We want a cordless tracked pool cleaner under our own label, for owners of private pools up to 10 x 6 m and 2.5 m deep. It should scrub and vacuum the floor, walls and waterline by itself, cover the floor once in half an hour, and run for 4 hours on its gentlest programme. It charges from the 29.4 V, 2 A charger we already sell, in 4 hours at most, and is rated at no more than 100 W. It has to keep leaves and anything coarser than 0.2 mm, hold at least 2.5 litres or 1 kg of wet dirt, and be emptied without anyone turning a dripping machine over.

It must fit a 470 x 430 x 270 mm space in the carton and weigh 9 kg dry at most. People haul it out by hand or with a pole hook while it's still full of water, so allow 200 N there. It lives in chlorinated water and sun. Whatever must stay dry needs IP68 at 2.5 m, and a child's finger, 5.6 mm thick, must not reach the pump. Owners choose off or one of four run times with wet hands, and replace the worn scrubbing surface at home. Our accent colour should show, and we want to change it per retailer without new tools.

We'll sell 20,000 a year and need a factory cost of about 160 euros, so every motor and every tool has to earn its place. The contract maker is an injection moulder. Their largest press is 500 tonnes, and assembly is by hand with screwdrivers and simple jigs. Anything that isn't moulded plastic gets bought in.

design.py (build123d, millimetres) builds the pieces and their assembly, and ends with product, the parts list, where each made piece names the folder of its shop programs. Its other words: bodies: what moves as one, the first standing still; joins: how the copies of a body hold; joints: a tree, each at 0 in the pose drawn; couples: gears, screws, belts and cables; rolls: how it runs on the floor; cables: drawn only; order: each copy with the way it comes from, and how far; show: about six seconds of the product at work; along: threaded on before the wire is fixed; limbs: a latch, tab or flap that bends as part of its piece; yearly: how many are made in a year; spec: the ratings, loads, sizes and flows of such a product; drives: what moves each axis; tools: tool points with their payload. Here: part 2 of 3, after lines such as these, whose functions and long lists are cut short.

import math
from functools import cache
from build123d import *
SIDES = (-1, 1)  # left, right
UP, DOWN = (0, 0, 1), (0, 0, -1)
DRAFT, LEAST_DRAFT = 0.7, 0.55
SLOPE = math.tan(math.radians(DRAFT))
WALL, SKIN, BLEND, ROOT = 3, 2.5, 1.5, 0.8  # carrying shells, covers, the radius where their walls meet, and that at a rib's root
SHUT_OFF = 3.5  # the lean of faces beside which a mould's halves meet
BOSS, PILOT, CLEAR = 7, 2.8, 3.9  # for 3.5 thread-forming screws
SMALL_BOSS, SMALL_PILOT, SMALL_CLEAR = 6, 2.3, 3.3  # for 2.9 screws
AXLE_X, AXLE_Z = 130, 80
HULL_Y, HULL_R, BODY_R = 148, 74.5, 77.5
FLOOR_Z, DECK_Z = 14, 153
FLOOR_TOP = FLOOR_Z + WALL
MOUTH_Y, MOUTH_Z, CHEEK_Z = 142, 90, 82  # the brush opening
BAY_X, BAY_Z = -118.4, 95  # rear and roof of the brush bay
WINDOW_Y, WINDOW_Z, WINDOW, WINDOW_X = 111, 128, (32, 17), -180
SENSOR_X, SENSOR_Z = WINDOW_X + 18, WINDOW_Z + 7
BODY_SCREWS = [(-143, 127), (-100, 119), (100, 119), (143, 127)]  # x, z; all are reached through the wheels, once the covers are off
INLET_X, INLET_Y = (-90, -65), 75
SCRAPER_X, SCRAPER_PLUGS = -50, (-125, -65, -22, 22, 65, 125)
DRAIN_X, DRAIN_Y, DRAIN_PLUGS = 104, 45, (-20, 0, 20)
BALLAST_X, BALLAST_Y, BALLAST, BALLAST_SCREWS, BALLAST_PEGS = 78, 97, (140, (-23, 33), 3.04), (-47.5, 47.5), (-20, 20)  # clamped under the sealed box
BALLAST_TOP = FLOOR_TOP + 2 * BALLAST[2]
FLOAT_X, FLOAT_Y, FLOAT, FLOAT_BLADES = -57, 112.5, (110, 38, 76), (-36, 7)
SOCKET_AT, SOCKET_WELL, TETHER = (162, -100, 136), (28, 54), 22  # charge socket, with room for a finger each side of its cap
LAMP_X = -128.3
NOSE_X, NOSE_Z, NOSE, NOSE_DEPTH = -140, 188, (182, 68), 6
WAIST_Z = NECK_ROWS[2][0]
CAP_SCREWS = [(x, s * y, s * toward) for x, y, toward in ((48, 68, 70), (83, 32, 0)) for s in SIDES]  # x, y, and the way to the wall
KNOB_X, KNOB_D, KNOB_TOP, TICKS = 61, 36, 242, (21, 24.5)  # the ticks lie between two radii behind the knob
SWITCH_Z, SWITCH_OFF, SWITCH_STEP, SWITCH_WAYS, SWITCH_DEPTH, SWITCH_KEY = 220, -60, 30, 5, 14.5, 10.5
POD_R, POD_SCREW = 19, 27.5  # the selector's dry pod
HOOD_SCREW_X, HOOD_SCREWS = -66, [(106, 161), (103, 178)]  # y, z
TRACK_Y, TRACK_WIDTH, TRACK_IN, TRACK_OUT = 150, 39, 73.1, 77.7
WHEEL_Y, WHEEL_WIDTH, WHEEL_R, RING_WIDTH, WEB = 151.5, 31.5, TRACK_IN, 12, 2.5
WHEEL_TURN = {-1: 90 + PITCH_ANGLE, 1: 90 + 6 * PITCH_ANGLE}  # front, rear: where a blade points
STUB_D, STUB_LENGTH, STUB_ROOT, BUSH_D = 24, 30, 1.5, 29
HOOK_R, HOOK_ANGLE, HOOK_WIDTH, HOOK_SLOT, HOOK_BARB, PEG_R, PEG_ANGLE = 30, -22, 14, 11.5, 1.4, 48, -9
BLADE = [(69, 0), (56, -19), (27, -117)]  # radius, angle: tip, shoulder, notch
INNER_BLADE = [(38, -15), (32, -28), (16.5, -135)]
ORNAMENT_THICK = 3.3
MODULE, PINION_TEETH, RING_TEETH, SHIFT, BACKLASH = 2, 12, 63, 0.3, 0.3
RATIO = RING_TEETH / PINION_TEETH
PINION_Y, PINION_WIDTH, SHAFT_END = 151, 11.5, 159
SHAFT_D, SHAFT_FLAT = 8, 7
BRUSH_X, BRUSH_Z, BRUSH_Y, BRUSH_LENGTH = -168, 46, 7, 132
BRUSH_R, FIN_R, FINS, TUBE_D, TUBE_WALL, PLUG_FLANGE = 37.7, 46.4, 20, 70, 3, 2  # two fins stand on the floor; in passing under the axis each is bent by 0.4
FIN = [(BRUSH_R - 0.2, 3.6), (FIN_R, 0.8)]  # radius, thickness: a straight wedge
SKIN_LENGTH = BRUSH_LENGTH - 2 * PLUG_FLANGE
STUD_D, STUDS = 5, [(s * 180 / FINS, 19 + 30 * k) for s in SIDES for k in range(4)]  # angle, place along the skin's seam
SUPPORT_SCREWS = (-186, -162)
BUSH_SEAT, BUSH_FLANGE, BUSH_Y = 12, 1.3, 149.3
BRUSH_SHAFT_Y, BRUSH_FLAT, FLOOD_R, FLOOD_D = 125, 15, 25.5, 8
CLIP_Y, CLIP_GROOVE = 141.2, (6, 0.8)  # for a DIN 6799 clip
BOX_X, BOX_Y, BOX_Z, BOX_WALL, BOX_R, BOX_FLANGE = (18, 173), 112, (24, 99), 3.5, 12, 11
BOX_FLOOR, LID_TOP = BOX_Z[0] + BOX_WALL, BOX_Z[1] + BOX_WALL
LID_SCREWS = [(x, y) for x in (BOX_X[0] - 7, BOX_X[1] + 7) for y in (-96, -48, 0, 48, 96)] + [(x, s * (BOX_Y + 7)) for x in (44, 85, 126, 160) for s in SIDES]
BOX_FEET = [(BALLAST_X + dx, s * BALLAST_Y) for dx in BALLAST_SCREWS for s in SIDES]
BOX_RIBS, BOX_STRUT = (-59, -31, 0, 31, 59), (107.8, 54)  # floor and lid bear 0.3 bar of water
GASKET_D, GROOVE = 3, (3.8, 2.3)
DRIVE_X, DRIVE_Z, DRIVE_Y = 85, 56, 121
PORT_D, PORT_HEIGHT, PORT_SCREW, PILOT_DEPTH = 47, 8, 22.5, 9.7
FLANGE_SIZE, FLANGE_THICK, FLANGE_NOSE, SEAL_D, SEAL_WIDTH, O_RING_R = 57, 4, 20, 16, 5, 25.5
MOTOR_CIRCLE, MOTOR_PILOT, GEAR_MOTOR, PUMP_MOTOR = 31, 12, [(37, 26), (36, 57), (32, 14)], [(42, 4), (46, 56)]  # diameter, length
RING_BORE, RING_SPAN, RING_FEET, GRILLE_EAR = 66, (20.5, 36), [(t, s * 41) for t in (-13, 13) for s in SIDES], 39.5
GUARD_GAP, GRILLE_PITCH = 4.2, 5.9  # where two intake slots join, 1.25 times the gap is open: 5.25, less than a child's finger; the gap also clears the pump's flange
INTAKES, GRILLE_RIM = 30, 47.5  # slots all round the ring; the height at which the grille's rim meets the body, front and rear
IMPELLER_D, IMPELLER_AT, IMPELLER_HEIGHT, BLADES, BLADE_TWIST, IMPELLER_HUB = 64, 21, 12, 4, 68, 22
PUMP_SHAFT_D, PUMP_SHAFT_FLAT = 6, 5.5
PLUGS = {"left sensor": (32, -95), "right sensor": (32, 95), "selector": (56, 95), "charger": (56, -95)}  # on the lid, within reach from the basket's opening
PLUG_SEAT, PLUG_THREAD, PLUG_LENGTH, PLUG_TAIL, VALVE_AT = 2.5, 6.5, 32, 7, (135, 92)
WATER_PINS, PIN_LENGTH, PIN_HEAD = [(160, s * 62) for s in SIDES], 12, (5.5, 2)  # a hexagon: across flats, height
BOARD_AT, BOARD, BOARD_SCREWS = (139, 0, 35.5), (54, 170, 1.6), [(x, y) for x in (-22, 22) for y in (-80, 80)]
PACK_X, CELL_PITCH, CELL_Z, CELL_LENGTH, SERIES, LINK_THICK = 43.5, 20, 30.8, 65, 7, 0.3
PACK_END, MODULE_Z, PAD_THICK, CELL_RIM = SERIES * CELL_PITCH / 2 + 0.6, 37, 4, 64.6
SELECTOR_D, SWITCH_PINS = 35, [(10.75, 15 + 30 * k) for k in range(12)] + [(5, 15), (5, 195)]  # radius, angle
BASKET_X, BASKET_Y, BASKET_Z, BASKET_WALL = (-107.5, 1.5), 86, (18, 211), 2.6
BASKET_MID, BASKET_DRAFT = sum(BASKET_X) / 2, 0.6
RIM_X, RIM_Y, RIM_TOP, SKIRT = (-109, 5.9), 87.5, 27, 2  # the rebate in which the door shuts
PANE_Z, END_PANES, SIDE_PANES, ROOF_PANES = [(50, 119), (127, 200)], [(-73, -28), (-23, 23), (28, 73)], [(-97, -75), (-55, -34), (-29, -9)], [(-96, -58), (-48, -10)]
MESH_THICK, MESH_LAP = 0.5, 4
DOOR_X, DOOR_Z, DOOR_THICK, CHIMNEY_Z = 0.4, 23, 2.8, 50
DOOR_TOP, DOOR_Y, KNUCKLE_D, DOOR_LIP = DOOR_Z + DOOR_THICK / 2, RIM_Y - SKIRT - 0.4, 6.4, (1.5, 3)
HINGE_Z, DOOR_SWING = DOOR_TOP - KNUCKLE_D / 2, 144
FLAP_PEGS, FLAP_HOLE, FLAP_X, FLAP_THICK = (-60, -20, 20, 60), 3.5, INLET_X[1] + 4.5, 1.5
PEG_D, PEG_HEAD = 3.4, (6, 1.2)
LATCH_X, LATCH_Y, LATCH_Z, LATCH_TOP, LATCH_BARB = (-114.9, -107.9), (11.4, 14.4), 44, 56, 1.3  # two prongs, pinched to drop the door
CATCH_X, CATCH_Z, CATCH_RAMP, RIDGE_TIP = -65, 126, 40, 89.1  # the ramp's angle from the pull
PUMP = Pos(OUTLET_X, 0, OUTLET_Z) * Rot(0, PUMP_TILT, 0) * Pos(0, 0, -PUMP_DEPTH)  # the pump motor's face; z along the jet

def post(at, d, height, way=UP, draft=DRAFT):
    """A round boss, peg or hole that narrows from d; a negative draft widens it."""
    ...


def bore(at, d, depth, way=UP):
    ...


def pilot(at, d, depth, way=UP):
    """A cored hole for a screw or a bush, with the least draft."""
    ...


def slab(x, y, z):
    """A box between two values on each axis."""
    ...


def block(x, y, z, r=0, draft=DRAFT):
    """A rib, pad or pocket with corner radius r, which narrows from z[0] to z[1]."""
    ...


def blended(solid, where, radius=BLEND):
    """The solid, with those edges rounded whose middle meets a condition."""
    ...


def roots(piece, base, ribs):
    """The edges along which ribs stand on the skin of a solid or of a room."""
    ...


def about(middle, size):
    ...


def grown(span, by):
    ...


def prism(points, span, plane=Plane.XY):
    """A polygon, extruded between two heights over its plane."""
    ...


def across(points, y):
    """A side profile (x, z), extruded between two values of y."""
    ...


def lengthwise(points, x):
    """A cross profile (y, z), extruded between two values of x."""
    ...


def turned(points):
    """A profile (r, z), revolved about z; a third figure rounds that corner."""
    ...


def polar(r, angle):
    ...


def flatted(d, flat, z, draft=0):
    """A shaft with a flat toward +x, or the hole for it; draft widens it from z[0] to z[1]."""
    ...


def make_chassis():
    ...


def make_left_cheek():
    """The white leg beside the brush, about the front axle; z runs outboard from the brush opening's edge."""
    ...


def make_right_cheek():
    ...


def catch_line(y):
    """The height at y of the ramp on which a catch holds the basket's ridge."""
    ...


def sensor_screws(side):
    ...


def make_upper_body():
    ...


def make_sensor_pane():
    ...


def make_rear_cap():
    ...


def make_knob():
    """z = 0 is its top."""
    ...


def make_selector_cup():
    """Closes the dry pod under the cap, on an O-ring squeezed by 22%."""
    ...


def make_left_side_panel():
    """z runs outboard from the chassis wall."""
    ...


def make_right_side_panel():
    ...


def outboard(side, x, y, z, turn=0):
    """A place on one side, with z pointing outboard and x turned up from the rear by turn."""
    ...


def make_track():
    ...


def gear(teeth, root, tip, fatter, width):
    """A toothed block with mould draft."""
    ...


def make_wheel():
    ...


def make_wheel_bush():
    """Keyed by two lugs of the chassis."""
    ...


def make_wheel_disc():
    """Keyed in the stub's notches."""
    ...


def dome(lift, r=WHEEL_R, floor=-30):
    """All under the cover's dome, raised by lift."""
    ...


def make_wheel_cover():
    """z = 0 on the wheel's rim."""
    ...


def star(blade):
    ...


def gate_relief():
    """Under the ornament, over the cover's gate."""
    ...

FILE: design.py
def make_ornament():
    """In the cover's coordinates."""
    with BuildPart() as ornament:
        with BuildSketch():
            Polygon(*star(BLADE), align=None)
        extrude(amount=14, taper=1)
        add(dome(ORNAMENT_THICK), mode=Mode.INTERSECT)
        chamfer(ornament.faces().filter_by(GeomType.PLANE, reverse=True).sort_by(SortBy.AREA)[-1].edges(), 1.2)
        add([dome(0.07), gate_relief()], mode=Mode.SUBTRACT)
        with BuildSketch(Plane.XY.offset(14)):
            Polygon(*star(INNER_BLADE), align=None)
        sunk = extrude(amount=7, dir=DOWN, taper=4, mode=Mode.PRIVATE)
        add(sunk - dome(ORNAMENT_THICK - 1.2), mode=Mode.SUBTRACT)
        with PolarLocations(PEG_R, 3, PEG_ANGLE):
            add(post((0, 0, 6), 3.6, 4, DOWN))
    return ornament.part


def make_pinion():
    """Turns a wheel or a brush."""
    seat = SHAFT_END - PINION_Y
    with BuildPart() as pinion:
        add(gear(PINION_TEETH, 10.1, 14.4, -0.1, PINION_WIDTH))
        add(turned([(6.1, 0), (8.3, 0), (8.2, seat - 2.4), (6.2, seat - 2.4)]), mode=Mode.SUBTRACT)
        add([flatted(SHAFT_D + 0.1, SHAFT_FLAT + 0.1, (0, seat)), post((0, 0, PINION_WIDTH), 15.6, PINION_WIDTH - seat, DOWN)], mode=Mode.SUBTRACT)
    return pinion.part


# Brush


def at_stud(angle, z):
    """A place on the tube's outside, with z pointing in."""
    return Rot(0, 0, angle) * Pos(TUBE_D / 2, 0, z) * Rot(0, -90, 0)


def make_brush_skin():
    """Wraps round its tube and buttons into it along the seam, so that the owner changes it in place."""
    r, bore_r = TUBE_D / 2, TUBE_D / 2 - TUBE_WALL
    stud = turned([(0, -1), (STUD_D / 2, -1), (STUD_D / 2, TUBE_WALL + 0.15), (STUD_D / 2 + 0.6, TUBE_WALL + 0.15), (STUD_D / 2 + 0.6, TUBE_WALL + 0.6), (1.6, TUBE_WALL + 2.4), (0, TUBE_WALL + 2.4)])
    with BuildPart() as skin:
        with BuildSketch():
            Circle(BRUSH_R)
            with PolarLocations(0, FINS, 180 / FINS):
                Polygon(*[(at, -thick / 2) for at, thick in FIN], *[(at, thick / 2) for at, thick in FIN[::-1]], align=None)
            Circle(r, mode=Mode.SUBTRACT)
        extrude(amount=SKIN_LENGTH)
        add([at_stud(angle, z) * stud for angle, z in STUDS])
        add(slab((bore_r, FIN_R), (-1, 1), (0, SKIN_LENGTH)), mode=Mode.SUBTRACT)  # the seam
    return skin.part


def make_brush_tube():
    with BuildPart() as tube:
        with BuildSketch():
            Circle(TUBE_D / 2)
            Circle(TUBE_D / 2 - TUBE_WALL, mode=Mode.SUBTRACT)
        extrude(amount=SKIN_LENGTH)
        add([at_stud(angle, z) * bore((0, 0, -1), STUD_D, TUBE_WALL + 2) for angle, z in STUDS], mode=Mode.SUBTRACT)
    return tube.part


def brush_plug(hub):
    """z runs into the tube from the plug's outer face."""
    spigot = TUBE_D / 2 - TUBE_WALL - 0.03
    with BuildPart() as plug:
        cup = add(turned([(0, 0), (BRUSH_R - 0.6, 0), (BRUSH_R, 0.6), (BRUSH_R, PLUG_FLANGE), (spigot, PLUG_FLANGE), (spigot - 0.12, 12.2), (spigot - 0.7, 13), (spigot - 1.8, 13),
                    (spigot - 2, PLUG_FLANGE, 1), (hub / 2, PLUG_FLANGE, 1), (hub / 2 - 0.17, PLUG_FLANGE + 14), (0, PLUG_FLANGE + 14)]))
        with PolarLocations(0, 6):
            ribs = add(block((hub / 2 - 1, spigot - 1), (-0.75, 0.75), (PLUG_FLANGE, 9)))
        fillet(roots(plug, cup, [ribs]), ROOT)
        with PolarLocations(FLOOD_R, 6, 30):
            add(bore((0, 0, 0), FLOOD_D, PLUG_FLANGE), mode=Mode.SUBTRACT)  # the roller floods and drains
    return plug.part


def make_drive_plug():
    depth = BRUSH_Y + BRUSH_LENGTH - BRUSH_SHAFT_Y
    with BuildPart() as plug:
        add([brush_plug(12.6), post((0, 0, 0), 12.4, CLIP_Y - 0.1 - BRUSH_Y - BRUSH_LENGTH, DOWN)])
        add([flatted(SHAFT_D - 0.08, SHAFT_FLAT - 0.08, (depth - 4, depth)), flatted(SHAFT_D - 0.08, SHAFT_FLAT - 0.08, (depth - 4, depth - BRUSH_FLAT), 0.6), post((0, 0, depth - BRUSH_FLAT), SHAFT_D + 0.3, 3, DOWN, -15)], mode=Mode.SUBTRACT)
    return plug.part


def make_idle_plug():
    with BuildPart() as plug:
        add(brush_plug(16.6))
        add(pilot((0, 0, 0), BUSH_SEAT, 14), mode=Mode.SUBTRACT)
    return plug.part


def make_brush_bush():
    """z = 0 under its flange."""
    r, inner = BUSH_SEAT / 2 + 0.04, SHAFT_D / 2 + 0.12
    with BuildPart() as bush:
        add(turned([(inner + 0.4, BUSH_FLANGE), (8, BUSH_FLANGE), (8, 0), (r, 0), (r - 0.06, -6.4), (r - 0.45, -7), (inner, -7), (inner, BUSH_FLANGE - 0.4)]))
    return bush.part


def make_brush_shaft():
    """z = 0 at its inner end."""
    length = SHAFT_END - BRUSH_SHAFT_Y
    with BuildPart() as shaft:
        add(bore((0, 0, 0), SHAFT_D, length))
        chamfer(shaft.edges().filter_by(GeomType.CIRCLE), 0.5)
        add([slab((SHAFT_FLAT - SHAFT_D / 2, 9), (-5, 5), z) for z in ((0, BRUSH_FLAT), (PINION_Y - BRUSH_SHAFT_Y, length))], mode=Mode.SUBTRACT)
        add(Pos(0, 0, CLIP_Y - BRUSH_SHAFT_Y) * ring(CLIP_GROOVE[0], SHAFT_D + 1, CLIP_GROOVE[1]), mode=Mode.SUBTRACT)
        add([bore((0, 0, length), 3, 9, DOWN), turned([(0, length - 12.75), (1.25, length - 12), (1.25, length), (0, length)])], mode=Mode.SUBTRACT)  # M3
    return shaft.part


def make_centre_support():
    """About the brush's axis: x to the rear, y up."""
    top, half = BAY_Z - BRUSH_Z, BRUSH_Y - BUSH_FLANGE - 0.3
    xs = [x - BRUSH_X for x in SUPPORT_SCREWS]
    with BuildPart() as support:
        for wall, mode in ((0, Mode.ADD), (2.4, Mode.SUBTRACT)):
            with BuildSketch(mode=Mode.PRIVATE) as outline:
                with BuildLine():
                    Polyline(polar(16 - wall, -15), (xs[1] + 9 - wall, top - wall), (xs[0] - 9 + wall, top - wall), polar(16 - wall, 195))
                    RadiusArc(polar(16 - wall, 195), polar(16 - wall, -15), wall - 16)
                make_face()
            for s in SIDES:
                if wall:
                    extrude(Pos(0, 0, s * 4.2) * outline.sketch, amount=2.9, dir=(0, 0, -s), taper=1, mode=mode)
                else:
                    extrude(outline.sketch, amount=4.2, dir=(0, 0, s), taper=1)
        add([post((0, 0, 0), 13.4, half, (0, 0, s)) for s in SIDES])
        add([bore((x, top - 1, 0), BOSS, 13, (0, -1, 0)) for x in xs])
        add([bore((0, 0, -half), SHAFT_D - 0.08, 2 * half), *[pilot((x, top, 0), PILOT, 12, (0, -1, 0)) for x in xs]], mode=Mode.SUBTRACT)
    return support.part


# Sealed box and pump


def box_outline(by, z, draft=DRAFT):
    return block(grown(BOX_X, by), about(0, 2 * (BOX_Y + by)), z, BOX_R + by, draft)


def port_screws():
    return [(a * PORT_SCREW, b * PORT_SCREW) for a in SIDES for b in SIDES]


def motor_screws():
    return [polar(MOTOR_CIRCLE / 2, 45 + 90 * k) for k in range(4)]


def port_pad():
    """The seat of a motor flange, below z = 0."""
    return post((0, 0, 0), 2 * O_RING_R + 4, PORT_HEIGHT + 2.5, DOWN, -DRAFT) + [post((x, y, 0), BOSS + 3, PORT_HEIGHT + 2.5, DOWN, -DRAFT) for x, y in port_screws()]


def port_holes():
    return [post((0, 0, 0), PORT_D + 0.2, PORT_HEIGHT + 6, DOWN), *[pilot((x, y, 0), PILOT, PILOT_DEPTH, DOWN) for x, y in port_screws()]]


def drive_place(side):
    return outboard(side, DRIVE_X, DRIVE_Y, DRIVE_Z)


def lid_pilots():
    return [pilot((x, y, BOX_Z[1]), PILOT, 12.9 if x == DRIVE_X else 15, DOWN) for x, y in LID_SCREWS]


def make_motor_box():
    bottom, top = BOX_Z
    under = top - GROOVE[1] - 2
    board = [(BOARD_AT[0] + x, BOARD_AT[1] + y) for x, y in BOARD_SCREWS]
    with BuildPart() as box:
        shell = blended(box_outline(0, (top, bottom)), lambda p: p.Z < bottom + 0.1, 2)
        add([shell, box_outline(BOX_FLANGE, (top, under))])
        fillet(box.faces().filter_by(Plane.XY).group_by(Axis.Z)[1][0].inner_wires()[0].edges(), BLEND)
        add([blended(box_outline(-BOX_WALL, (top, BOX_FLOOR)), lambda p: p.Z < BOX_FLOOR + 0.1), box_outline(GROOVE[0] / 2, (top, top - GROOVE[1]), 0) - box_outline(-GROOVE[0] / 2, (top, top - 3), 0)], mode=Mode.SUBTRACT)
        # bosses under the flange, each tied to the wall
        plain = [(x, y) for x, y in LID_SCREWS if x != DRIVE_X]
        ties = [block(sorted((x, x + math.copysign(9, 90 - x))), about(y, 2.2), (under, under - 9)) if abs(y) < BOX_Y else block(about(x, 2.2), (y, y - math.copysign(9, y)), (under, under - 9)) for x, y in plain]
        add([post((x, y, under), BOSS, 10, DOWN) + tie for (x, y), tie in zip(plain, ties)])
        add([outboard(s, DRIVE_X, BOX_Y - 2, under - 4) * block(about(0, BOSS), about(0, 9), (0, 12.5)) for s in SIDES])  # over the ports they are square
        add([drive_place(s) * port_pad() for s in SIDES])
        add([post((x, y, bottom), BOSS + 2, bottom - BALLAST_TOP, DOWN) for x, y in BOX_FEET] + [post((x, y, BOX_FLOOR), BOSS + 0.2, 9.5) for x, y in BOX_FEET] + [post((x, y, BOX_FLOOR), SMALL_BOSS, BOARD_AT[2] - BOX_FLOOR) for x, y in board])
        # ribs under the floor, and two cross-shaped struts that prop the lid
        ribs = add([block((BOX_X[0] + 5, BOX_X[1] - 10), about(y, 2.4), (bottom, FLOOR_TOP + 1)) for y in BOX_RIBS])
        fillet(roots(box, shell, [ribs]), ROOT)
        add([block(about(BOX_STRUT[0], a), about(s * BOX_STRUT[1], b), (BOX_FLOOR, top - 0.2), draft=LEAST_DRAFT) for s in SIDES for a, b in ((7, 3.2), (3.2, 14))])
        # a post behind the board's plugs, and ribs that locate the battery
        add(post((BOARD_AT[0] + BOARD_SCREWS[0][0] - 2, 0, BOX_FLOOR), 3.6, BOARD_AT[2] - BOX_FLOOR))
        add([block(about(PACK_X + CELL_PITCH + 1.8, 2), about(s * 45, 24), (BOX_FLOOR, CELL_Z + 5)) for s in SIDES] + [block(about(PACK_X, 24), about(s * (SERIES * CELL_PITCH / 2 + 1.8), 2), (BOX_FLOOR, CELL_Z + 5)) for s in SIDES])
        screws = lid_pilots() + [pilot((x, y, BALLAST_TOP), PILOT, 11.4) for x, y in BOX_FEET] + [pilot((x, y, BOARD_AT[2]), SMALL_PILOT, 9, DOWN) for x, y in board]
        add(screws + [drive_place(s) * hole for s in SIDES for hole in port_holes()], mode=Mode.SUBTRACT)
    return box.part


def make_lid_gasket():
    """A round cord, drawn free; z = 0 through its middle."""
    with BuildPart() as gasket:
        with BuildSketch(mode=Mode.PRIVATE) as line:
            with Locations((sum(BOX_X) / 2, 0)):
                RectangleRounded(BOX_X[1] - BOX_X[0], 2 * BOX_Y, BOX_R)
        path = line.sketch.wire()
        with BuildSketch(Plane(path @ 0, z_dir=path % 0)):
            Circle(GASKET_D / 2)
        sweep(path=path)
    return gasket.part


def pump_dome(wall):
    """The wedge on the lid that carries the pump, less wall."""
    return PUMP * blended(block((wall - 38, 70), (wall - 53, 53 - wall), (-66, -wall), 8 - wall, 1.5), lambda p: p.Z > -wall - 0.1, BLEND + BOX_WALL - wall)


def at_pump(x, y, z):
    return tuple((PUMP * Pos(x, y, z)).position)


def lid_moulding():
    """The lid before the slanted screw holes are drilled."""
    low = BOX_Z[1]
    with BuildPart() as lid:
        add([box_outline(BOX_FLANGE, (low, LID_TOP)), pump_dome(0) - slab((0, 200), (-60, 60), (0, low + 1))])
        fillet(lid.faces().filter_by(Plane.XY).group_by(Axis.Z)[1][0].inner_wires()[0].edges(), BLEND)
        add(pump_dome(BOX_WALL), mode=Mode.SUBTRACT)
        add([block(about(x - 3.2, 10), about(y, SMALL_BOSS + 0.2), (z + 8, z - 11), 2.8) & pump_dome(1) for x, y, z in (at_pump(*at, 0) for at in port_screws() + RING_FEET)])
        # ribs against the water's pressure
        add([block((BOX_X[0] + 2, 112), about(s * 78, 2.4), (LID_TOP, LID_TOP + 6)) for s in SIDES] + [block(about(44, 2.4), (-106, 106), (LID_TOP, LID_TOP + 6))])
        holes = [bore((x, y, low), CLEAR, BOX_WALL) for x, y in LID_SCREWS] + [bore((x, y, low), 10.2, BOX_WALL) for x, y in PLUGS.values()] + [bore((*VALVE_AT, low), 12.2, BOX_WALL)]
        holes += [bore((x, y, low), 3.3, BOX_WALL) for x, y in WATER_PINS]
        add(holes + [PUMP * bore((0, 0, 0), PORT_D + 0.1, BOX_WALL, DOWN)], mode=Mode.SUBTRACT)
    return lid.part


def make_box_lid():
    with BuildPart() as lid:
        add(lid_moulding())
        add([PUMP * bore((x, y, 0), SMALL_PILOT, PILOT_DEPTH, DOWN) for x, y in port_screws() + RING_FEET], mode=Mode.SUBTRACT)
    return lid.part


def make_motor_flange():
    """Closes a port, carries a motor with its seals and bearing, and leads its heat into the water; the motor's face lies on z = 0, on thermal paste."""
    half, r = FLANGE_SIZE / 2, PORT_D / 2 - 0.1
    with BuildPart() as flange:
        add([block((-half, half), (-half, half), (0, FLANGE_THICK), 5, 2.5), post((0, 0, FLANGE_THICK), SEAL_D + 6.8, FLANGE_NOSE - FLANGE_THICK, UP, 1.5), turned([(r - 2, 0), (r, 0), (r - 0.1, -2.3), (r - 0.6, -3), (r - 1.7, -3)])])
        add(turned([(0, 0), (MOTOR_PILOT / 2 + 0.05, 0), (MOTOR_PILOT / 2 + 0.35, FLANGE_THICK), (SEAL_D / 2, FLANGE_THICK), (SEAL_D / 2, FLANGE_NOSE - 0.8), (SEAL_D / 2 + 0.4, FLANGE_NOSE), (0, FLANGE_NOSE)]), mode=Mode.SUBTRACT)
        add(turned([(O_RING_R - 1.4, 0), (O_RING_R + 1.3, 0), (O_RING_R + 1.2, 1.5), (O_RING_R - 1.3, 1.5)]), mode=Mode.SUBTRACT)
        add([post((x, y, FLANGE_THICK), CLEAR + 0.3, FLANGE_THICK, DOWN, 3) for x, y in port_screws()] + [post((x, y, 0), 3.7, FLANGE_THICK, UP, 3) for x, y in motor_screws()], mode=Mode.SUBTRACT)
    return flange.part


def ring_wall(z):
    """The guide ring's inside radius."""
    return RING_BORE / 2 + (RING_SPAN[1] - z) * SLOPE


def ring_body():
    """The guide ring's outside: a bell round the intakes, and a tube round the impeller."""
    low, top = RING_SPAN
    waist = ring_wall(low) + SKIN
    return turned([(0, 0), (waist + low * math.tan(math.radians(SHUT_OFF)), 0), (waist, low), (ring_wall(top) + SKIN, top), (0, top)])


def intakes():
    """The guide ring's openings; the wall is whole behind the grille's posts."""
    angles = [360 * k / INTAKES for k in range(INTAKES)]
    slots = [(Rot(0, 0, a) * block((28, 40), about(0, GUARD_GAP), (0, RING_SPAN[0] - 0.2))) & ring_body() for a in angles if abs(a % 180 - 90) > 10]
    return block((-50, 50), (-31, 31), (0, GUARD_GAP), draft=SHUT_OFF) + slots + [post((x, y, 0), 6.4, 6.8) for x, y in port_screws()]


def make_guide_ring():
    top = RING_SPAN[1]
    with BuildPart() as duct:
        add(ring_body())
        add([block((-17.5, 17.5), (s * 31.5, s * 45.5), (0, 4), 4) for s in SIDES])
        add([post((0, s * GRILLE_EAR, 4), SMALL_BOSS + 0.8, top - 4) + block(about(0, 2.6), (s * 34, s * GRILLE_EAR), (4, top)) for s in SIDES])
        add([post((0, 0, 0), 2 * ring_wall(0), top), intakes()], mode=Mode.SUBTRACT)
        add([bore((x, y, 0), SMALL_CLEAR, 4) for x, y in RING_FEET] + [hole for s in SIDES for hole in (pilot((0, s * GRILLE_EAR, top), SMALL_PILOT, 11, DOWN), post((0, s * GRILLE_EAR, 0), 3.4, top - 13))], mode=Mode.SUBTRACT)
    return duct.part


def make_outlet_grille():
    """Guards the impeller; its vanes take the swirl out of the jet."""
    low, top = RING_SPAN[1], RING_SPAN[1] + 7
    with BuildPart() as grille:
        add(post((0, 0, low), RING_BORE + 2 * SKIN, GRILLE_RIM - low, UP, 1.5))
        add(across([(-36, GRILLE_RIM), (-10, top), (10, top), (36, GRILLE_RIM), (0, GRILLE_RIM + 1)], (-40, 40)), mode=Mode.SUBTRACT)
        add(block((-5, 5), about(0, 2 * GRILLE_EAR + 10), (low, low + WALL), 4.9, 1.5))
        add(post((0, 0, low), RING_BORE, GRILLE_RIM - low, UP, -1.5), mode=Mode.SUBTRACT)
        add([turned([(r - 0.75, low), (r + 0.75, low), (r + 0.65, top), (r - 0.65, top)]) for r in (IMPELLER_HUB / 2 - 1 + k * GRILLE_PITCH for k in range(4))] + [bore((0, 0, low), IMPELLER_HUB - 2, 2)])
        with PolarLocations(0, 10):
            add(block((IMPELLER_HUB / 2 - 1, RING_BORE / 2 + 1), about(0, 1.6), (low, top)))
        add([bore((0, s * GRILLE_EAR, low), SMALL_CLEAR, WALL) for s in SIDES], mode=Mode.SUBTRACT)
    return grille.part


def helicoid(profile, turn):
    """A profile (r, z) screwed along a blade's path, between two angles."""
    sections = []
    for k in range(6):
        a = turn[0] + (turn[1] - turn[0]) * k / 5
        sections.append(Wire.make_polygon([(*polar(r, -a), z + IMPELLER_AT + 1.5 + (IMPELLER_HEIGHT - 3.5) * a / BLADE_TWIST) for r, z in profile]))
    return Solid.make_loft(sections)


def make_impeller():
    seat = IMPELLER_AT + 9
    with BuildPart() as impeller:
        add(post((0, 0, IMPELLER_AT - 0.4), IMPELLER_HUB, IMPELLER_HEIGHT))
        with PolarLocations(0, BLADES):
            add(helicoid([(IMPELLER_HUB / 2 - 1.5, -1.4), (IMPELLER_D / 2, -0.8), (IMPELLER_D / 2, 0.8), (IMPELLER_HUB / 2 - 1.5, 1.4)], (0, BLADE_TWIST)))
        add(turned([(0, IMPELLER_AT - 1), (8.8, IMPELLER_AT - 1), (8.6, seat), (5.4, seat), (5.3, seat - 6), (0, seat - 6)]), mode=Mode.SUBTRACT)
        add([flatted(PUMP_SHAFT_D + 0.06, PUMP_SHAFT_FLAT + 0.06, (seat - 6, seat)), bore((0, 0, seat), 3.3, 4)], mode=Mode.SUBTRACT)
    return impeller.part


def make_water_pin():
    """z = 0 under its head, which a spanner holds while the nut is set."""
    flats, height = PIN_HEAD
    with BuildPart() as pin:
        with BuildSketch():
            RegularPolygon(flats / 2, 6, major_radius=False)
        extrude(amount=height)
        add(turned([(0, -PIN_LENGTH), (1.2, -PIN_LENGTH), (1.5, 0.3 - PIN_LENGTH), (1.5, height), (1.2, height + 1), (0, height + 1)]))  # M3
    return pin.part


def cell_places():
    return [(dx, (k - SERIES // 2) * CELL_PITCH) for k in range(SERIES) for dx in about(0, CELL_PITCH)]


def make_cell_holder():
    with BuildPart() as holder:
        add(block(about(0, 2 * CELL_PITCH + 1.2), about(0, SERIES * CELL_PITCH + 1.2), (0, 8), 10.5))
        add([post((x, y, 8), 18.47, 8, DOWN, 0.55) for x, y in cell_places()], mode=Mode.SUBTRACT)
        add([post((x, (k - (SERIES - 2) / 2) * CELL_PITCH, 8), 6.5 - 3.5 * bool(x), 8, DOWN) for k in range(SERIES - 1) for x in (-17.3, 0, 17.3)] + [post((0, s * (PACK_END - 3.3), 8), 3, 8, DOWN) for s in SIDES], mode=Mode.SUBTRACT)
    return holder.part


def cell_link(columns):
    """Joins the ends of one pair of cells, or of two pairs."""
    with BuildPart() as link:
        with BuildSketch():
            RectangleRounded(CELL_PITCH + 10, (columns - 1) * CELL_PITCH + 10, 2)
            Circle(2, mode=Mode.SUBTRACT)
        extrude(amount=LINK_THICK)
    return link.part


def make_series_link():
    return cell_link(2)


def make_end_link():
    return cell_link(1)


def make_battery_pad():
    """Drawn free; the lid squeezes it to 3."""
    with BuildPart() as pad:
        with BuildSketch():
            RectangleRounded(CELL_PITCH + 10, SERIES * CELL_PITCH - 10, 3)
        extrude(amount=PAD_THICK)
    return pad.part


def make_main_board():
    with BuildPart() as board:
        with BuildSketch():
            RectangleRounded(*BOARD[:2], 3)
            with Locations(*BOARD_SCREWS):
                Circle(1.6, mode=Mode.SUBTRACT)
        extrude(amount=BOARD[2])
    return board.part


def make_selector_board():
    with BuildPart() as board:
        with BuildSketch():
            Circle(SELECTOR_D / 2)
            with Locations(*[polar(r, a) for r, a in SWITCH_PINS]):
                Circle(0.7, mode=Mode.SUBTRACT)
        extrude(amount=BOARD[2])
    return board.part


# Basket, flaps and trim


def basket_shell(wall):
    return block(grown(BASKET_X, -wall), about(0, 2 * (BASKET_Y - wall)), (DOOR_TOP, BASKET_Z[1] - wall), 5.5 - wall, BASKET_DRAFT)


def basket_rebate():
    """The door's room under the walls."""
    return block(grown(RIM_X, -SKIRT - 0.02), about(0, 2 * (RIM_Y - SKIRT)), (BASKET_Z[0], DOOR_TOP), 0.8)


def basket_openings():
    """The windows in walls and roof, the holes of the hinge and the way of the latch."""
    sides = [slab(x, (s * (BASKET_Y - 6), s * (BASKET_Y + 0.5)), z) for s in SIDES for x in SIDE_PANES for z in PANE_Z]
    ends = [slab((face - s * 6, face + s), y, z) for s, face in zip(SIDES, BASKET_X) for y in END_PANES for z in PANE_Z]
    roof = [slab(x, y, (BASKET_Z[1] - 6, BASKET_Z[1] + 1)) for x in ROOF_PANES for y in END_PANES]  # the air leaves here
    hinge_holes = [bore((DOOR_X, s * (RIM_Y - 3), HINGE_Z), 3.25, 4, (0, s, 0)) for s in SIDES]
    half = LATCH_Y[1] + 0.6
    return sides + ends + roof + hinge_holes + [slab((RIM_X[0] - 1, BASKET_X[0] + 2), (-half, half), (BASKET_Z[0], DOOR_TOP)), slab((RIM_X[0] - 1, BASKET_X[0]), (-half, half), (DOOR_TOP, RIM_TOP))]


def on_basket_wall(turn):
    """A mesh panel's place, flush with the inside of a wall."""
    z = (PANE_Z[0][0] + PANE_Z[-1][1]) / 2
    reach = (BASKET_Y if turn % 180 else BASKET_X[1] - BASKET_MID) - BASKET_WALL + MESH_THICK - (z - DOOR_TOP) * math.tan(math.radians(BASKET_DRAFT))
    return Pos(BASKET_MID, 0, z) * Rot(0, 0, turn) * Pos(reach, 0, 0) * Rot(0, -90 - BASKET_DRAFT, 0) * Rot(0, 0, 90)


def on_basket_roof():
    return Pos(BASKET_MID, 0, BASKET_Z[1] - BASKET_WALL + MESH_THICK) * Rot(180, 0, 0)


def basket_meshes(more=0):
    walls = [on_basket_wall(turn) * mesh_panel(SIDE_PANES if turn % 180 else END_PANES, PANE_Z, MESH_THICK + more) for turn in (0, 90, 180, 270)]
    return walls + [on_basket_roof() * mesh_panel(ROOF_PANES, END_PANES, MESH_THICK + more)]

def make_basket():
    inner, belt = BASKET_Y - 2.6, (PANE_Z[0][1] + PANE_Z[1][0]) / 2
    (y0, z0), (y1, z1) = HOOD_SCREWS
    ridge = [(inner, CATCH_Z + 1.4), (RIM_Y - 0.7, catch_line(RIM_Y - 0.7)), (RIDGE_TIP, catch_line(RIDGE_TIP)), (RIDGE_TIP, catch_line(RIDGE_TIP) - 0.6), (inner + 2.6, belt - 3), (inner, belt - 3)]
    rib = [(inner, RIM_TOP - 1), (RIM_Y - 0.2, RIM_TOP - 1), (RIM_Y + 1, PANE_Z[0][0]), (RIM_Y + 1, z0 - 4.5), (inner, z0 - 4.5)]
    ear = [(inner, z0 - 6), (y0 + 4, z0 - 5), (y0 + 4, z0 + 3), (y1 + 2.6, z1 + 4), (inner, z1 + 10)]
    pillar = SIDE_PANES[0][1] + 0.5, SIDE_PANES[1][0] - 0.5
    gusset = [(pillar[0], inner), (pillar[1], inner), (pillar[1], RIM_Y + 1.2), (HOOD_SCREW_X + WALL + 1, y1 - 4.5), (HOOD_SCREW_X - 1, y1 - 4.5), (pillar[0], RIM_Y + 1.2)]
    lug = [(LATCH_Y[1] + 0.3, LATCH_Z), (LATCH_Y[1] + 3.2, LATCH_Z), (LATCH_Y[1] + 3.2, LATCH_Z - 7), (LATCH_Y[1] + 2.2, LATCH_Z - 7), (LATCH_Y[1] + 0.3, LATCH_Z - 2)]
    with BuildPart() as basket:
        add(basket_shell(0))
        fillet(basket.edges().group_by(Axis.Z)[-1], 3)
        add(block(RIM_X, about(0, 2 * RIM_Y), (RIM_TOP, BASKET_Z[0]), 4, 0))
        chamfer(basket.edges().group_by(Axis.Z)[0], 0.8)
        # the catches' ridges, on pillars that two ribs and a belt keep from giving
        add([lengthwise([(s * y, z) for y, z in ridge], about(CATCH_X, 10)) for s in SIDES])
        add([lengthwise([(s * y, z) for y, z in rib], about(x, 2)) for s in SIDES for x in grown(pillar, -1.2)])
        add([outboard(s, BASKET_MID, inner, belt) * block(about(0, BASKET_X[1] - BASKET_X[0] - 14), about(0, 2.2), (0, RIM_Y - inner)) for s in SIDES])
        # ears for the hood, lugs for the door's latch
        add([lengthwise([(s * y, z) for y, z in ear], (HOOD_SCREW_X, HOOD_SCREW_X + WALL)) for s in SIDES])
        add([prism([(x, s * y) for x, y in gusset], about(z, 2.4)) for s in SIDES for z in (z0 - 4.5, (z0 + z1) / 2, z1 + 5)])
        add([lengthwise([(s * y, z) for y, z in lug], (BASKET_X[0] - 5.5, BASKET_X[0] + 1)) for s in SIDES])
        add([basket_shell(BASKET_WALL), basket_rebate()], mode=Mode.SUBTRACT)
        add(basket_meshes(0.3), mode=Mode.SUBTRACT)
        add(basket_openings(), mode=Mode.SUBTRACT)
        add([bore((HOOD_SCREW_X, s * y, z), CLEAR, WALL, (1, 0, 0)) + slab((HOOD_SCREW_X, HOOD_SCREW_X + WALL), (s * y, s * (y + 9)), about(z, CLEAR)) for s in SIDES for y, z in HOOD_SCREWS], mode=Mode.SUBTRACT)
    return basket.part


def mesh_panel(columns, rows, thickness=MESH_THICK):
    """Woven, 180 micron; drawn as a plain sheet."""
    with BuildPart() as mesh:
        with BuildSketch():
            RectangleRounded(columns[-1][1] - columns[0][0] + 2 * MESH_LAP, rows[-1][1] - rows[0][0] + 2 * MESH_LAP, 2)
        extrude(amount=thickness)
    return mesh.part


def make_end_mesh():
    return mesh_panel(END_PANES, PANE_Z)


def make_side_mesh():
    return mesh_panel(SIDE_PANES, PANE_Z)


def make_roof_mesh():
    return mesh_panel(ROOF_PANES, END_PANES)


def door_moulding():
    """The door with its flap's pegs still straight. It shuts against the walls' lower edge, and its lip stands inside them."""
    low, high = about(DOOR_Z, DOOR_THICK)
    front, (thick, height), (near, far) = RIM_X[0] + SKIRT + 0.5, DOOR_LIP, LATCH_Y
    lip = lambda less, draft: block(grown(BASKET_X, -BASKET_WALL - less), about(0, 2 * (BASKET_Y - BASKET_WALL - less)), (high, high + height), 3.3 - less, draft)
    prong = [(near, high), (far, high), (far, LATCH_Z + 0.05), (far + LATCH_BARB, LATCH_Z + 0.05), (far + LATCH_BARB, LATCH_Z + 0.8), (far - 0.1, LATCH_Z + 3.6), (far - 0.2, LATCH_TOP), (near + 0.35, LATCH_TOP)]
    with BuildPart() as door:
        add([block((front, DOOR_X - 10), (-DOOR_Y, DOOR_Y), (low, high), 2.6, 0), slab((DOOR_X - 20, DOOR_X), (-DOOR_Y, DOOR_Y), (low, high))])
        add(lip(0.15, 5) - lip(0.15 + thick, -1))
        add(across([(front + 1, low), (LATCH_X[0] + 2, low), (LATCH_X[0], DOOR_Z), (LATCH_X[0], high), (front + 1, high)], (-far, far)))
        add([lengthwise([(s * y, z) for y, z in prong], grown(LATCH_X, 1)) & block(LATCH_X, (-20, 20), (high, LATCH_TOP), draft=SHUT_OFF) for s in SIDES])
        add([bore((DOOR_X, s * DOOR_Y, HINGE_Z), KNUCKLE_D, 12, (0, -s, 0)) for s in SIDES])
        add(block(grown(INLET_X, 2.2), about(0, 2 * INLET_Y + 4.4), (high, CHIMNEY_Z), 4.7))
        add([post((FLAP_X, dy, high), 6.4, CHIMNEY_Z - high) + bore((FLAP_X, dy, CHIMNEY_Z), PEG_D, FLAP_THICK + PEG_HEAD[1] * (PEG_HEAD[0] / PEG_D) ** 2) for dy in FLAP_PEGS])
        add([block(INLET_X, about(0, 2 * INLET_Y), (low, CHIMNEY_Z), 2.5), *[post((FLAP_X, dy, low), 3, CHIMNEY_Z - low - 2) for dy in FLAP_PEGS], *[bore((DOOR_X, s * DOOR_Y, HINGE_Z), 2.92, 10, (0, -s, 0)) for s in SIDES]], mode=Mode.SUBTRACT)
    return door.part


def make_basket_door():
    """Its pegs are heat-staked over the flap."""
    under, (head, height) = CHIMNEY_Z + FLAP_THICK, PEG_HEAD
    with BuildPart() as door:
        add(door_moulding())
        with Locations(*[(FLAP_X, dy, under) for dy in FLAP_PEGS]):
            add(bore((0, 0, height), head, 5), mode=Mode.SUBTRACT)
            add(bore((0, 0, 0), head, height))
    return door.part


def make_inlet_flap():
    """Lies on the door's chimney and keeps the dirt in; about its pegs."""
    with BuildPart() as flap:
        with BuildSketch():
            with Locations(((INLET_X[0] - FLAP_X + 2.5) / 2, 0)):
                RectangleRounded(FLAP_X - INLET_X[0] + 7.5, 2 * INLET_Y + 5, 3)
            with Locations(*[(0, dy) for dy in FLAP_PEGS]):
                Circle(FLAP_HOLE / 2, mode=Mode.SUBTRACT)
        extrude(amount=FLAP_THICK)
    return flap.part


def rubber_plug(x, y, wall=WALL):
    """Pulled through a wall from below."""
    return Pos(x, y) * turned([(0, 0), (1.5, 0), (1.5, wall), (2.1, wall), (2.1, wall + 0.5), (0.8, wall + 2.2), (0, wall + 2.2)])


def make_drain_flap():
    with BuildPart() as flap:
        add(block((-5, 40), (-30, 30), (0, -1.5), 4, 0))
        add([rubber_plug(0, dy) for dy in DRAIN_PLUGS])
    return flap.part


def make_scraper():
    """Keeps the suction on the floor ahead of it."""
    half = SCRAPER_PLUGS[-1] + 12
    with BuildPart() as scraper:
        add(across([(-5, 0), (6, 0), (5.4, 2 - FLOOR_Z), (4.2, 2 - FLOOR_Z), (3.4, -2), (-5, -2)], (-half, half)))
        add([rubber_plug(0, y) for y in SCRAPER_PLUGS])
    return scraper.part


def make_ballast_plate():
    """About the line of its holes; y runs outboard."""
    length, (inner, outer), _ = BALLAST
    with BuildPart() as plate:
        with BuildSketch():
            with Locations((0, (inner + outer) / 2)):
                RectangleRounded(length, outer - inner, 4)
            with Locations(*[(dx, 0) for dx in BALLAST_SCREWS + BALLAST_PEGS]):
                Circle(2.1, mode=Mode.SUBTRACT)
        extrude(amount=BALLAST[2])
    return plate.part


def make_float():
    """Closed-cell foam, pushed on two blades under the deck; z = 0 is its top."""
    with BuildPart() as foam:
        add(block(about(0, FLOAT[0]), about(0, FLOAT[1]), (0, -FLOAT[2]), 5, 1))
        fillet(foam.edges().group_by(Axis.Z)[0], 3)
        add([block(about(dx, 2), about(0, 14.4), (0, -26)) for dx in FLOAT_BLADES], mode=Mode.SUBTRACT)
    return foam.part


def make_socket_cap():
    """Pinched by its head; a strap and a plug tether it in the well."""
    with BuildPart() as cap:
        add(turned([(6, 2), (8, 2), (8, 8), (9.3, 9.3), (9.3, 11), (8.5, 11.8), (0, 11.8), (0, 9.3), (5.7, 9.3), (5.7, 2.6)]))
        add([slab((-2, 2), (7, TETHER), (2, 3.2)), bore((0, TETHER, 0), 5, 3.2), Rot(0, 180, 0) * rubber_plug(0, TETHER, SKIN)])
    return cap.part


# Bought parts


def pan_screw(d, length, head, height, point):
    with BuildPart() as screw:
        add(turned([(0, -length), (d / 10 if point > 1 else d * 0.38, -length), (d / 2, point - length), (d / 2, 0), (head / 2, 0), (head / 2, 0.55 * height), (head / 3, height), (0, height)]))
        add([slab(about(0, a), about(0, b), (height / 2, height)) for a, b in ((head / 2, head / 8), (head / 8, head / 2))], mode=Mode.SUBTRACT)
    return screw.part


def tapping_screw(d, length):
    return pan_screw(d, length, 1.89 * d, 0.83 * d, 0.8 * d)


def machine_screw(length):
    return pan_screw(3, length, 5.6, 2.4, 0.36)


def ring(inner, outer, height):
    with BuildPart() as piece:
        add(turned([(inner / 2, 0), (outer / 2, 0), (outer / 2, height), (inner / 2, height)]))
    return piece.part


def nut(thread, flats, height):
    with BuildPart() as piece:
        with BuildSketch():
            RegularPolygon(flats / 2, 6, major_radius=False)
            Circle(thread / 2, mode=Mode.SUBTRACT)
        extrude(amount=height)
    return piece.part


def split_ring(inner, outer, height, gap):
    """Open toward +x."""
    with BuildPart() as clip:
        add(ring(inner, outer, height))
        add(slab((0, outer), about(0, gap), (0, height)), mode=Mode.SUBTRACT)
    return clip.part


def make_shaft_clip():
    return split_ring(CLIP_GROOVE[0], 12, 0.7, 5.26)


def make_knob_spring():
    """Drawn free; it squeezes the knob's slit hub."""
    return split_ring(9.6, 10.4, 3.5, 1.5)


def dowel(d, length):
    """A grooved pin, without the ridges that stand 0.2 to 0.35 over its diameter"""
    with BuildPart() as pin:
        add(bore((0, 0, 0), d, length))
        chamfer(pin.edges().filter_by(GeomType.CIRCLE), d / 10)
    return pin.part


def o_ring(inner, cord):
    with BuildPart() as piece:
        Torus((inner + cord) / 2, cord / 2)
    return piece.part


def lip_seal(shaft):
    """The open side with the spring faces +z, the water."""
    r, out, w = shaft / 2, SEAL_D / 2, SEAL_WIDTH
    with BuildPart() as seal:
        add(turned([(out - 0.3, 0), (out, 0.4), (out, w), (out - 1.1, w), (out - 1.1, 1.4), (r + 1.8, 1.4), (r + 1.8, w - 0.3), (r + 1, w - 0.3), (r, 3.6), (r + 1, 1.4), (r + 1, 0)]))
    return seal.part


def motor_case(stages, shaft):
    """Round stages (diameter, length) behind a face with a pilot and four M3 holes."""
    with BuildPart() as case:
        add(bore((0, 0, 0), MOTOR_PILOT, 2.5))
        for k, (d, length) in enumerate(stages):
            add(bore((0, 0, -sum(earlier for _, earlier in stages[:k])), d, length, DOWN))
        add([bore((0, 0, -8), shaft + 0.1, 11), *[bore((x, y, 0), 3, 6, DOWN) for x, y in motor_screws()]], mode=Mode.SUBTRACT)
    return case.part


def motor_shaft(d, flat, z):
    """With a flat between two heights and an M3 hole in its end."""
    with BuildPart() as shaft:
        add(bore((0, 0, -8), d, z[1] + 8))
        chamfer(shaft.edges().group_by(Axis.Z)[-1], 0.4)
        add([slab((flat - d / 2, d), (-d, d), z), bore((0, 0, z[1]), 3, 9, DOWN)], mode=Mode.SUBTRACT)
    return shaft.part


def make_cell():
    """An 18650 as pack makers buy it: a flat top, and both ends bare for the welds."""
    with BuildPart() as cell:
        add(turned([(0, 0), (8.8, 0), (9.2, 0.5), (9.2, 64.1), (8.8, CELL_RIM), (6.2, CELL_RIM), (6.2, 63.8), (4.5, 63.8), (4.3, CELL_LENGTH), (0, CELL_LENGTH)]))
    return cell.part


def make_protection_board():
    """Stands on its short edge against the cell holders."""
    with BuildPart() as module:
        add([slab((-17, 17), (0, 1.6), (0, 57)), slab((-14, 14), (1.6, 5), (5, 36)), slab((-11, 11), (1.6, 7), (45, 52))])
    return module.part


def make_desiccant():
    with BuildPart() as sachet:
        Box(34, 12, 48, align=(Align.CENTER, Align.MAX, Align.MIN))
        fillet(sachet.edges().filter_by(Axis.X), 3)
    return sachet.part


def make_lock_nut():
    with BuildPart() as piece:
        add([nut(3, 5.5, 2.4), Pos(0, 0, 2.4) * turned([(1.5, 0), (2.6, 0), (2.6, 1.1), (2.2, 1.6), (1.5, 1.6)])])
    return piece.part


def make_lid_socket():
    """M8, fitted from inside the box with its leads; z = 0 on the lid's underside."""
    face = PLUG_SEAT + PLUG_THREAD
    with BuildPart() as socket:
        add(turned([(0, -PLUG_TAIL), (5, -PLUG_TAIL), (5, -2), (6.5, -2), (6.5, 0), (5, 0), (5, face - 0.4), (4.6, face), (4, face), (4, PLUG_SEAT - 0.5), (2.7, PLUG_SEAT - 0.5), (2.7, face - 0.5), (0, face - 0.5)]))
        add(slab((-0.45, 0.45), (2.3, 3), (PLUG_SEAT, face)), mode=Mode.SUBTRACT)  # keyway
    return socket.part


def make_cable_plug():
    """M8, moulded on its cable; z = 0 at its mouth. It passes the charge socket's hole and nut."""
    with BuildPart() as piece:
        add(turned([(2.8, 0), (3.6, 0), (4, 0.4), (4, PLUG_THREAD), (5, PLUG_THREAD), (5, 13), (4.6, 13), (4.6, 24), (3.2, PLUG_LENGTH), (0, PLUG_LENGTH), (0, PLUG_THREAD), (2.8, PLUG_THREAD)]))
        add(slab((-0.35, 0.35), (2.4, 3), (0.4, PLUG_THREAD)))  # key
    return piece.part


def make_relief_valve():
    with BuildPart() as valve:
        add([bore((0, 0, 0), 12, 7, DOWN), bore((0, 0, 0), 16, 1), Pos(0, 0, 1) * nut(6, 17, 3), turned([(0, 4), (7.8, 4), (7.8, 6.5), (6.8, 7.5), (0, 7.5)])])
        add(bore((0, 0, -7), 6, 11), mode=Mode.SUBTRACT)
    return valve.part


def make_infrared_sensor():
    """Potted; z = 0 on its ears, which lie behind it."""
    with BuildPart() as sensor:
        add([slab((-14.3, -4), (-14, 14), (-14, 0)), slab((-4, 4), (-14, 14), (-2.5, 0))])
        add([bore((-14.3, dy, -7), 6, 0.8, (-1, 0, 0)) for dy in (-5.5, 5.5)])
        add([bore((0, dy, -3), SMALL_CLEAR, 3) for dy in (-9, 9)], mode=Mode.SUBTRACT)
    return sensor.part


def make_lamp():
    with BuildPart() as lamp:
        add(turned([(0, -14), (3.4, -14), (4, -13), (4, 0), (5.5, 0), (5.5, 0.8), (2.5, 1.8), (0, 1.8)]))
    return lamp.part


def make_charge_socket():
    with BuildPart() as socket:
        add(turned([(0, -16), (5.5, -16), (6, -10), (6, 0), (7.5, 0), (7.5, 2), (6, 2), (6, 8.5), (4.6, 8.5), (4.6, 2), (0, 2)]))
        add([bore((0, dy, 2), 1.5, 5) for dy in (-2, 2)])
    return socket.part


def make_switch():
    """Its shoulder seats under the cap at z = 0."""
    with BuildPart() as switch:
        add([bore((0, 0, 0), 24.4, 8.7, DOWN), bore((0, 0, -8.7), 26, SWITCH_DEPTH - 8.7, DOWN), bore((0, 0, 0), 10, 8), bore((SWITCH_KEY, 0, 0), 2.8, 1.8)])
        add([bore((*polar(r, a), -SWITCH_DEPTH), 1.2, 3.2, DOWN) for r, a in SWITCH_PINS])
        add([bore((0, 0, -4), 6.1, 12), bore((0, 0, -4), 16.2, 2.1)], mode=Mode.SUBTRACT)
    return switch.part


def make_switch_shaft():
    with BuildPart() as shaft:
        add([bore((0, 0, -4), 16, 2), bore((0, 0, -4), 6, 14), flatted(6, 4.5, (10, KNOB_TOP - SWITCH_Z - 2))])
    return shaft.part


# Places

CORNERS = [(s, end) for s in SIDES for end in SIDES]  # left front, left rear, right front, right rear
PINION_AT = {-1: (BRUSH_X, BRUSH_Z), 1: (DRIVE_X, DRIVE_Z)}
PORTS = [drive_place(-1), drive_place(1), PUMP]
NOSE_PLACE = Plane((NOSE_X + NOSE_DEPTH + 2, 0, NOSE_Z), x_dir=(0, -1, 0), z_dir=(-1, 0, 0)).location
SELECTOR = Pos(KNOB_X, 0, SWITCH_Z)
FLIP = Rot(180, 0, 0)
SIGNALS = [name for name in PLUGS if name != "charger"]
DRIVE_FLAT, PUMP_FLAT = (PINION_Y - DRIVE_Y, SHAFT_END - DRIVE_Y), (IMPELLER_AT - 1, IMPELLER_AT + 9)
ENCODER_Y, PUMP_TAIL = DRIVE_Y + 7 - sum(length for _, length in GEAR_MOTOR), -sum(length for _, length in PUMP_MOTOR)
BOARD_TOP, PACK_TOP = BOARD_AT[2] + BOARD[2], CELL_Z + CELL_LENGTH


def on_axle(side, end, y):
    return outboard(side, end * AXLE_X, y, AXLE_Z, WHEEL_TURN[end])


def on_pinion(side, end, y):
    """Turned so that the pinion's teeth stand in the gaps of its wheel's ring."""
    x, z = PINION_AT[end]
    toward = math.degrees(math.atan2(z - AXLE_Z, x - end * AXLE_X))
    return outboard(side, x, y, z, toward + (WHEEL_TURN[end] - toward) * RATIO)


def on_cell(k):
    """A cell's place; each pair stands the other way up."""
    x, y = cell_places()[k]
    return Pos(PACK_X + x, y, PACK_TOP) * FLIP if k // 2 % 2 else Pos(PACK_X + x, y, CELL_Z)


def on_pack(column, top):
    """A link's place on the cells' ends; columns count from the left."""
    return Pos(PACK_X, (column - SERIES // 2) * CELL_PITCH, PACK_TOP if top else CELL_Z - LINK_THICK)


if __name__ == "__main__":
    wheel, cover, ornament, track, pinion = make_wheel(), make_wheel_cover(), make_ornament(), make_track(), make_pinion()
    wheel_bush, wheel_disc, brush_bush, brush_shaft = make_wheel_bush(), make_wheel_disc(), make_brush_bush(), make_brush_shaft()
    skin, tube, drive_plug, idle_plug = make_brush_skin(), make_brush_tube(), make_drive_plug(), make_idle_plug()
    flange, water_pin, holder, pad = make_motor_flange(), make_water_pin(), make_cell_holder(), make_battery_pad()
    series_link, end_link, end_mesh, side_mesh = make_series_link(), make_end_link(), make_end_mesh(), make_side_mesh()
    pane, foam, ballast, drain_flap = make_sensor_pane(), make_float(), make_ballast_plate(), make_drain_flap()
    screw, long_screw, axle_screw = tapping_screw(3.5, 13), tapping_screw(3.5, 16), tapping_screw(4.2, 16)
    small_screw, pump_screw, foot_screw, shaft_clip = tapping_screw(2.9, 9.5), tapping_screw(2.9, 13), tapping_screw(3.5, 19), make_shaft_clip()
    end_screw, motor_screw, washer, sealing_washer, locknut = machine_screw(8), machine_screw(10), ring(3.2, 9, 0.8), ring(3.1, 6.4, 1), nut(12, 15, 2.8)
    gear_motor, drive_shaft = motor_case(GEAR_MOTOR, SHAFT_D), motor_shaft(SHAFT_D, SHAFT_FLAT, DRIVE_FLAT)
    outer_ring, inner_ring, drive_seal, pump_seal = ring(10.8, SEAL_D, 5), ring(SHAFT_D, 10.6, 5), lip_seal(SHAFT_D), lip_seal(PUMP_SHAFT_D)
    port_ring, pin_nut, cell, sensor, door_pin = o_ring(49, 2), make_lock_nut(), make_cell(), make_infrared_sensor(), dowel(3, 12)
    cell_ring, lid_socket, socket_nut, cable_plug = ring(10, 17.6, 0.3), make_lid_socket(), nut(10, 12, 2.5), make_cable_plug()
    assembly = Compound(children=[
        Pos() * make_chassis(),  # Chassis-1
        outboard(-1, -AXLE_X, MOUTH_Y, AXLE_Z) * make_left_cheek(),  # Left cheek-1
        outboard(1, -AXLE_X, MOUTH_Y, AXLE_Z) * make_right_cheek(),  # Right cheek-1
        outboard(-1, 0, HULL_Y, AXLE_Z) * make_left_side_panel(),  # Left side panel-1
        outboard(1, 0, HULL_Y, AXLE_Z) * make_right_side_panel(),  # Right side panel-1
        *[Pos(DRAIN_X, s * DRAIN_Y, FLOOR_Z) * drain_flap for s in SIDES],  # Drain flap
        Pos(SCRAPER_X, 0, FLOOR_Z) * make_scraper(),  # Scraper-1
        *[Pos(BALLAST_X, s * BALLAST_Y, FLOOR_TOP + k * BALLAST[2]) * Rot(0, 0, 90 - 90 * s) * ballast for k in range(2) for s in SIDES],  # Ballast plate
        Pos() * make_upper_body(),  # Upper body-1
        *[outboard(s, x, HULL_Y, z) * screw for s in SIDES for x, z in BODY_SCREWS],  # Body screw
        *[Plane((WINDOW_X, s * WINDOW_Y, WINDOW_Z), x_dir=(0, 1, 0), z_dir=(-1, 0, 0)).location * pane for s in SIDES],  # Sensor pane
        *[Pos(SENSOR_X, s * WINDOW_Y, SENSOR_Z) * sensor for s in SIDES],  # Infrared sensor
        *[Pos(x, y, z - SKIN) * FLIP * small_screw for s in SIDES for x, y, z in sensor_screws(s)],  # Sensor screw
        Pos(LAMP_X, 0, DECK_Z) * make_lamp(),  # Lamp-1
        Pos(LAMP_X, 0, DECK_Z - WALL) * FLIP * nut(8, 11, 3),  # Lamp nut-1
        Pos(*SOCKET_AT) * make_charge_socket(),  # Charge socket-1
        Pos(*SOCKET_AT) * Pos(0, 0, -SKIN) * FLIP * locknut,  # Socket nut-1
        Pos(*SOCKET_AT) * make_socket_cap(),  # Socket cap-1
        *[Pos(FLOAT_X, s * FLOAT_Y, DECK_Z - WALL) * foam for s in SIDES],  # Float
        Pos() * make_rear_cap(),  # Rear cap-1
        *[Pos(x, y, WAIST_Z) * FLIP * screw for x, y, _ in CAP_SCREWS],  # Cap screw
        SELECTOR * make_switch(),  # Selector switch-1
        SELECTOR * Rot(0, 0, SWITCH_OFF) * make_switch_shaft(),  # Selector shaft-1
        SELECTOR * Pos(0, 0, SKIN) * nut(10, 14, 2.4),  # Selector nut-1
        SELECTOR * Pos(0, 0, -SWITCH_DEPTH - BOARD[2]) * make_selector_board(),  # Selector board-1
        SELECTOR * make_selector_cup(),  # Selector cup-1
        SELECTOR * Pos(0, 0, -1.6) * o_ring(2 * POD_R, 2),  # Cup O-ring-1
        *[SELECTOR * Pos(0, s * POD_SCREW, -WALL) * FLIP * small_screw for s in SIDES],  # Cup screw
        Pos(KNOB_X, 0, KNOB_TOP) * Rot(0, 0, SWITCH_OFF) * make_knob(),  # Knob-1
        Pos(KNOB_X, 0, KNOB_TOP - 7.8) * Rot(0, 0, SWITCH_OFF) * make_knob_spring(),  # Knob spring-1
        *[outboard(s, 0, TRACK_Y, AXLE_Z, 90 + 90 * s) * track for s in SIDES],  # Track
        *[on_axle(s, end, WHEEL_Y) * wheel for s, end in CORNERS],  # Wheel
        *[on_axle(s, end, WHEEL_Y + WHEEL_WIDTH) * cover for s, end in CORNERS],  # Wheel cover
        *[on_axle(s, end, WHEEL_Y + WHEEL_WIDTH) * ornament for s, end in CORNERS],  # Ornament
        *[outboard(s, end * AXLE_X, HULL_Y, AXLE_Z) * wheel_bush for s, end in CORNERS],  # Wheel bush
        *[outboard(s, end * AXLE_X, HULL_Y + STUB_LENGTH, AXLE_Z) * wheel_disc for s, end in CORNERS],  # Wheel disc
        *[outboard(s, end * AXLE_X, HULL_Y + STUB_LENGTH + WALL, AXLE_Z) * axle_screw for s, end in CORNERS],  # Axle screw
        *[on_pinion(s, end, PINION_Y) * pinion for s, end in CORNERS],  # Pinion
        *[on_pinion(s, end, SHAFT_END) * washer for s, end in CORNERS],  # Pinion washer
        *[on_pinion(s, end, SHAFT_END + 0.8) * end_screw for s, end in CORNERS],  # Pinion screw
        *[outboard(s, BRUSH_X, BRUSH_Y + PLUG_FLANGE, BRUSH_Z) * skin for s in SIDES],  # Brush skin
        *[outboard(s, BRUSH_X, BRUSH_Y + PLUG_FLANGE, BRUSH_Z) * tube for s in SIDES],  # Brush tube
        *[on_pinion(s, -1, BRUSH_Y + BRUSH_LENGTH) * FLIP * drive_plug for s in SIDES],  # Drive plug
        *[outboard(s, BRUSH_X, BRUSH_Y, BRUSH_Z) * idle_plug for s in SIDES],  # Idle plug
        *[on_pinion(s, -1, BRUSH_SHAFT_Y) * brush_shaft for s in SIDES],  # Brush shaft
        *[outboard(s, BRUSH_X, CLIP_Y + 0.05, BRUSH_Z) * shaft_clip for s in SIDES],  # Shaft clip
        *[place * brush_bush for s in SIDES for place in (outboard(s, BRUSH_X, BUSH_Y, BRUSH_Z), outboard(s, BRUSH_X, BRUSH_Y, BRUSH_Z) * FLIP)],  # Brush bush
        outboard(-1, BRUSH_X, 0, BRUSH_Z) * make_centre_support(),  # Centre support-1
        outboard(1, BRUSH_X, -15, BRUSH_Z) * dowel(SHAFT_D, 30),  # Centre pin-1
        *[Pos(x, 0, BAY_Z + WALL) * screw for x in SUPPORT_SCREWS],  # Support screw
        Pos() * make_motor_box(),  # Motor box-1
        *[Pos(x, y, FLOOR_Z) * FLIP * foot_screw for x, y in BOX_FEET],  # Foot screw
        Pos(0, 0, BOX_Z[1] - GROOVE[1] / 2) * make_lid_gasket(),  # Lid gasket-1
        Pos() * make_box_lid(),  # Box lid-1
        *[Pos(x, y, LID_TOP) * long_screw for x, y in LID_SCREWS],  # Lid screw
        *[Pos(*PLUGS[name], BOX_Z[1]) * lid_socket for name in SIGNALS],  # Signal socket
        Pos(*PLUGS["charger"], BOX_Z[1]) * lid_socket,  # Power socket-1
        *[Pos(x, y, LID_TOP) * socket_nut for x, y in PLUGS.values()],  # Lid socket nut
        *[Pos(*PLUGS[name], BOX_Z[1] + PLUG_SEAT) * cable_plug for name in SIGNALS],  # Signal plug
        Pos(*PLUGS["charger"], BOX_Z[1] + PLUG_SEAT) * cable_plug,  # Power plug-1
        Pos(*VALVE_AT, LID_TOP) * make_relief_valve(),  # Relief valve-1
        Pos(*VALVE_AT, BOX_Z[1]) * FLIP * locknut,  # Valve nut-1
        *[Pos(x, y, LID_TOP + 1) * water_pin for x, y in WATER_PINS],  # Water pin
        *[Pos(x, y, LID_TOP) * sealing_washer for x, y in WATER_PINS],  # Pin washer
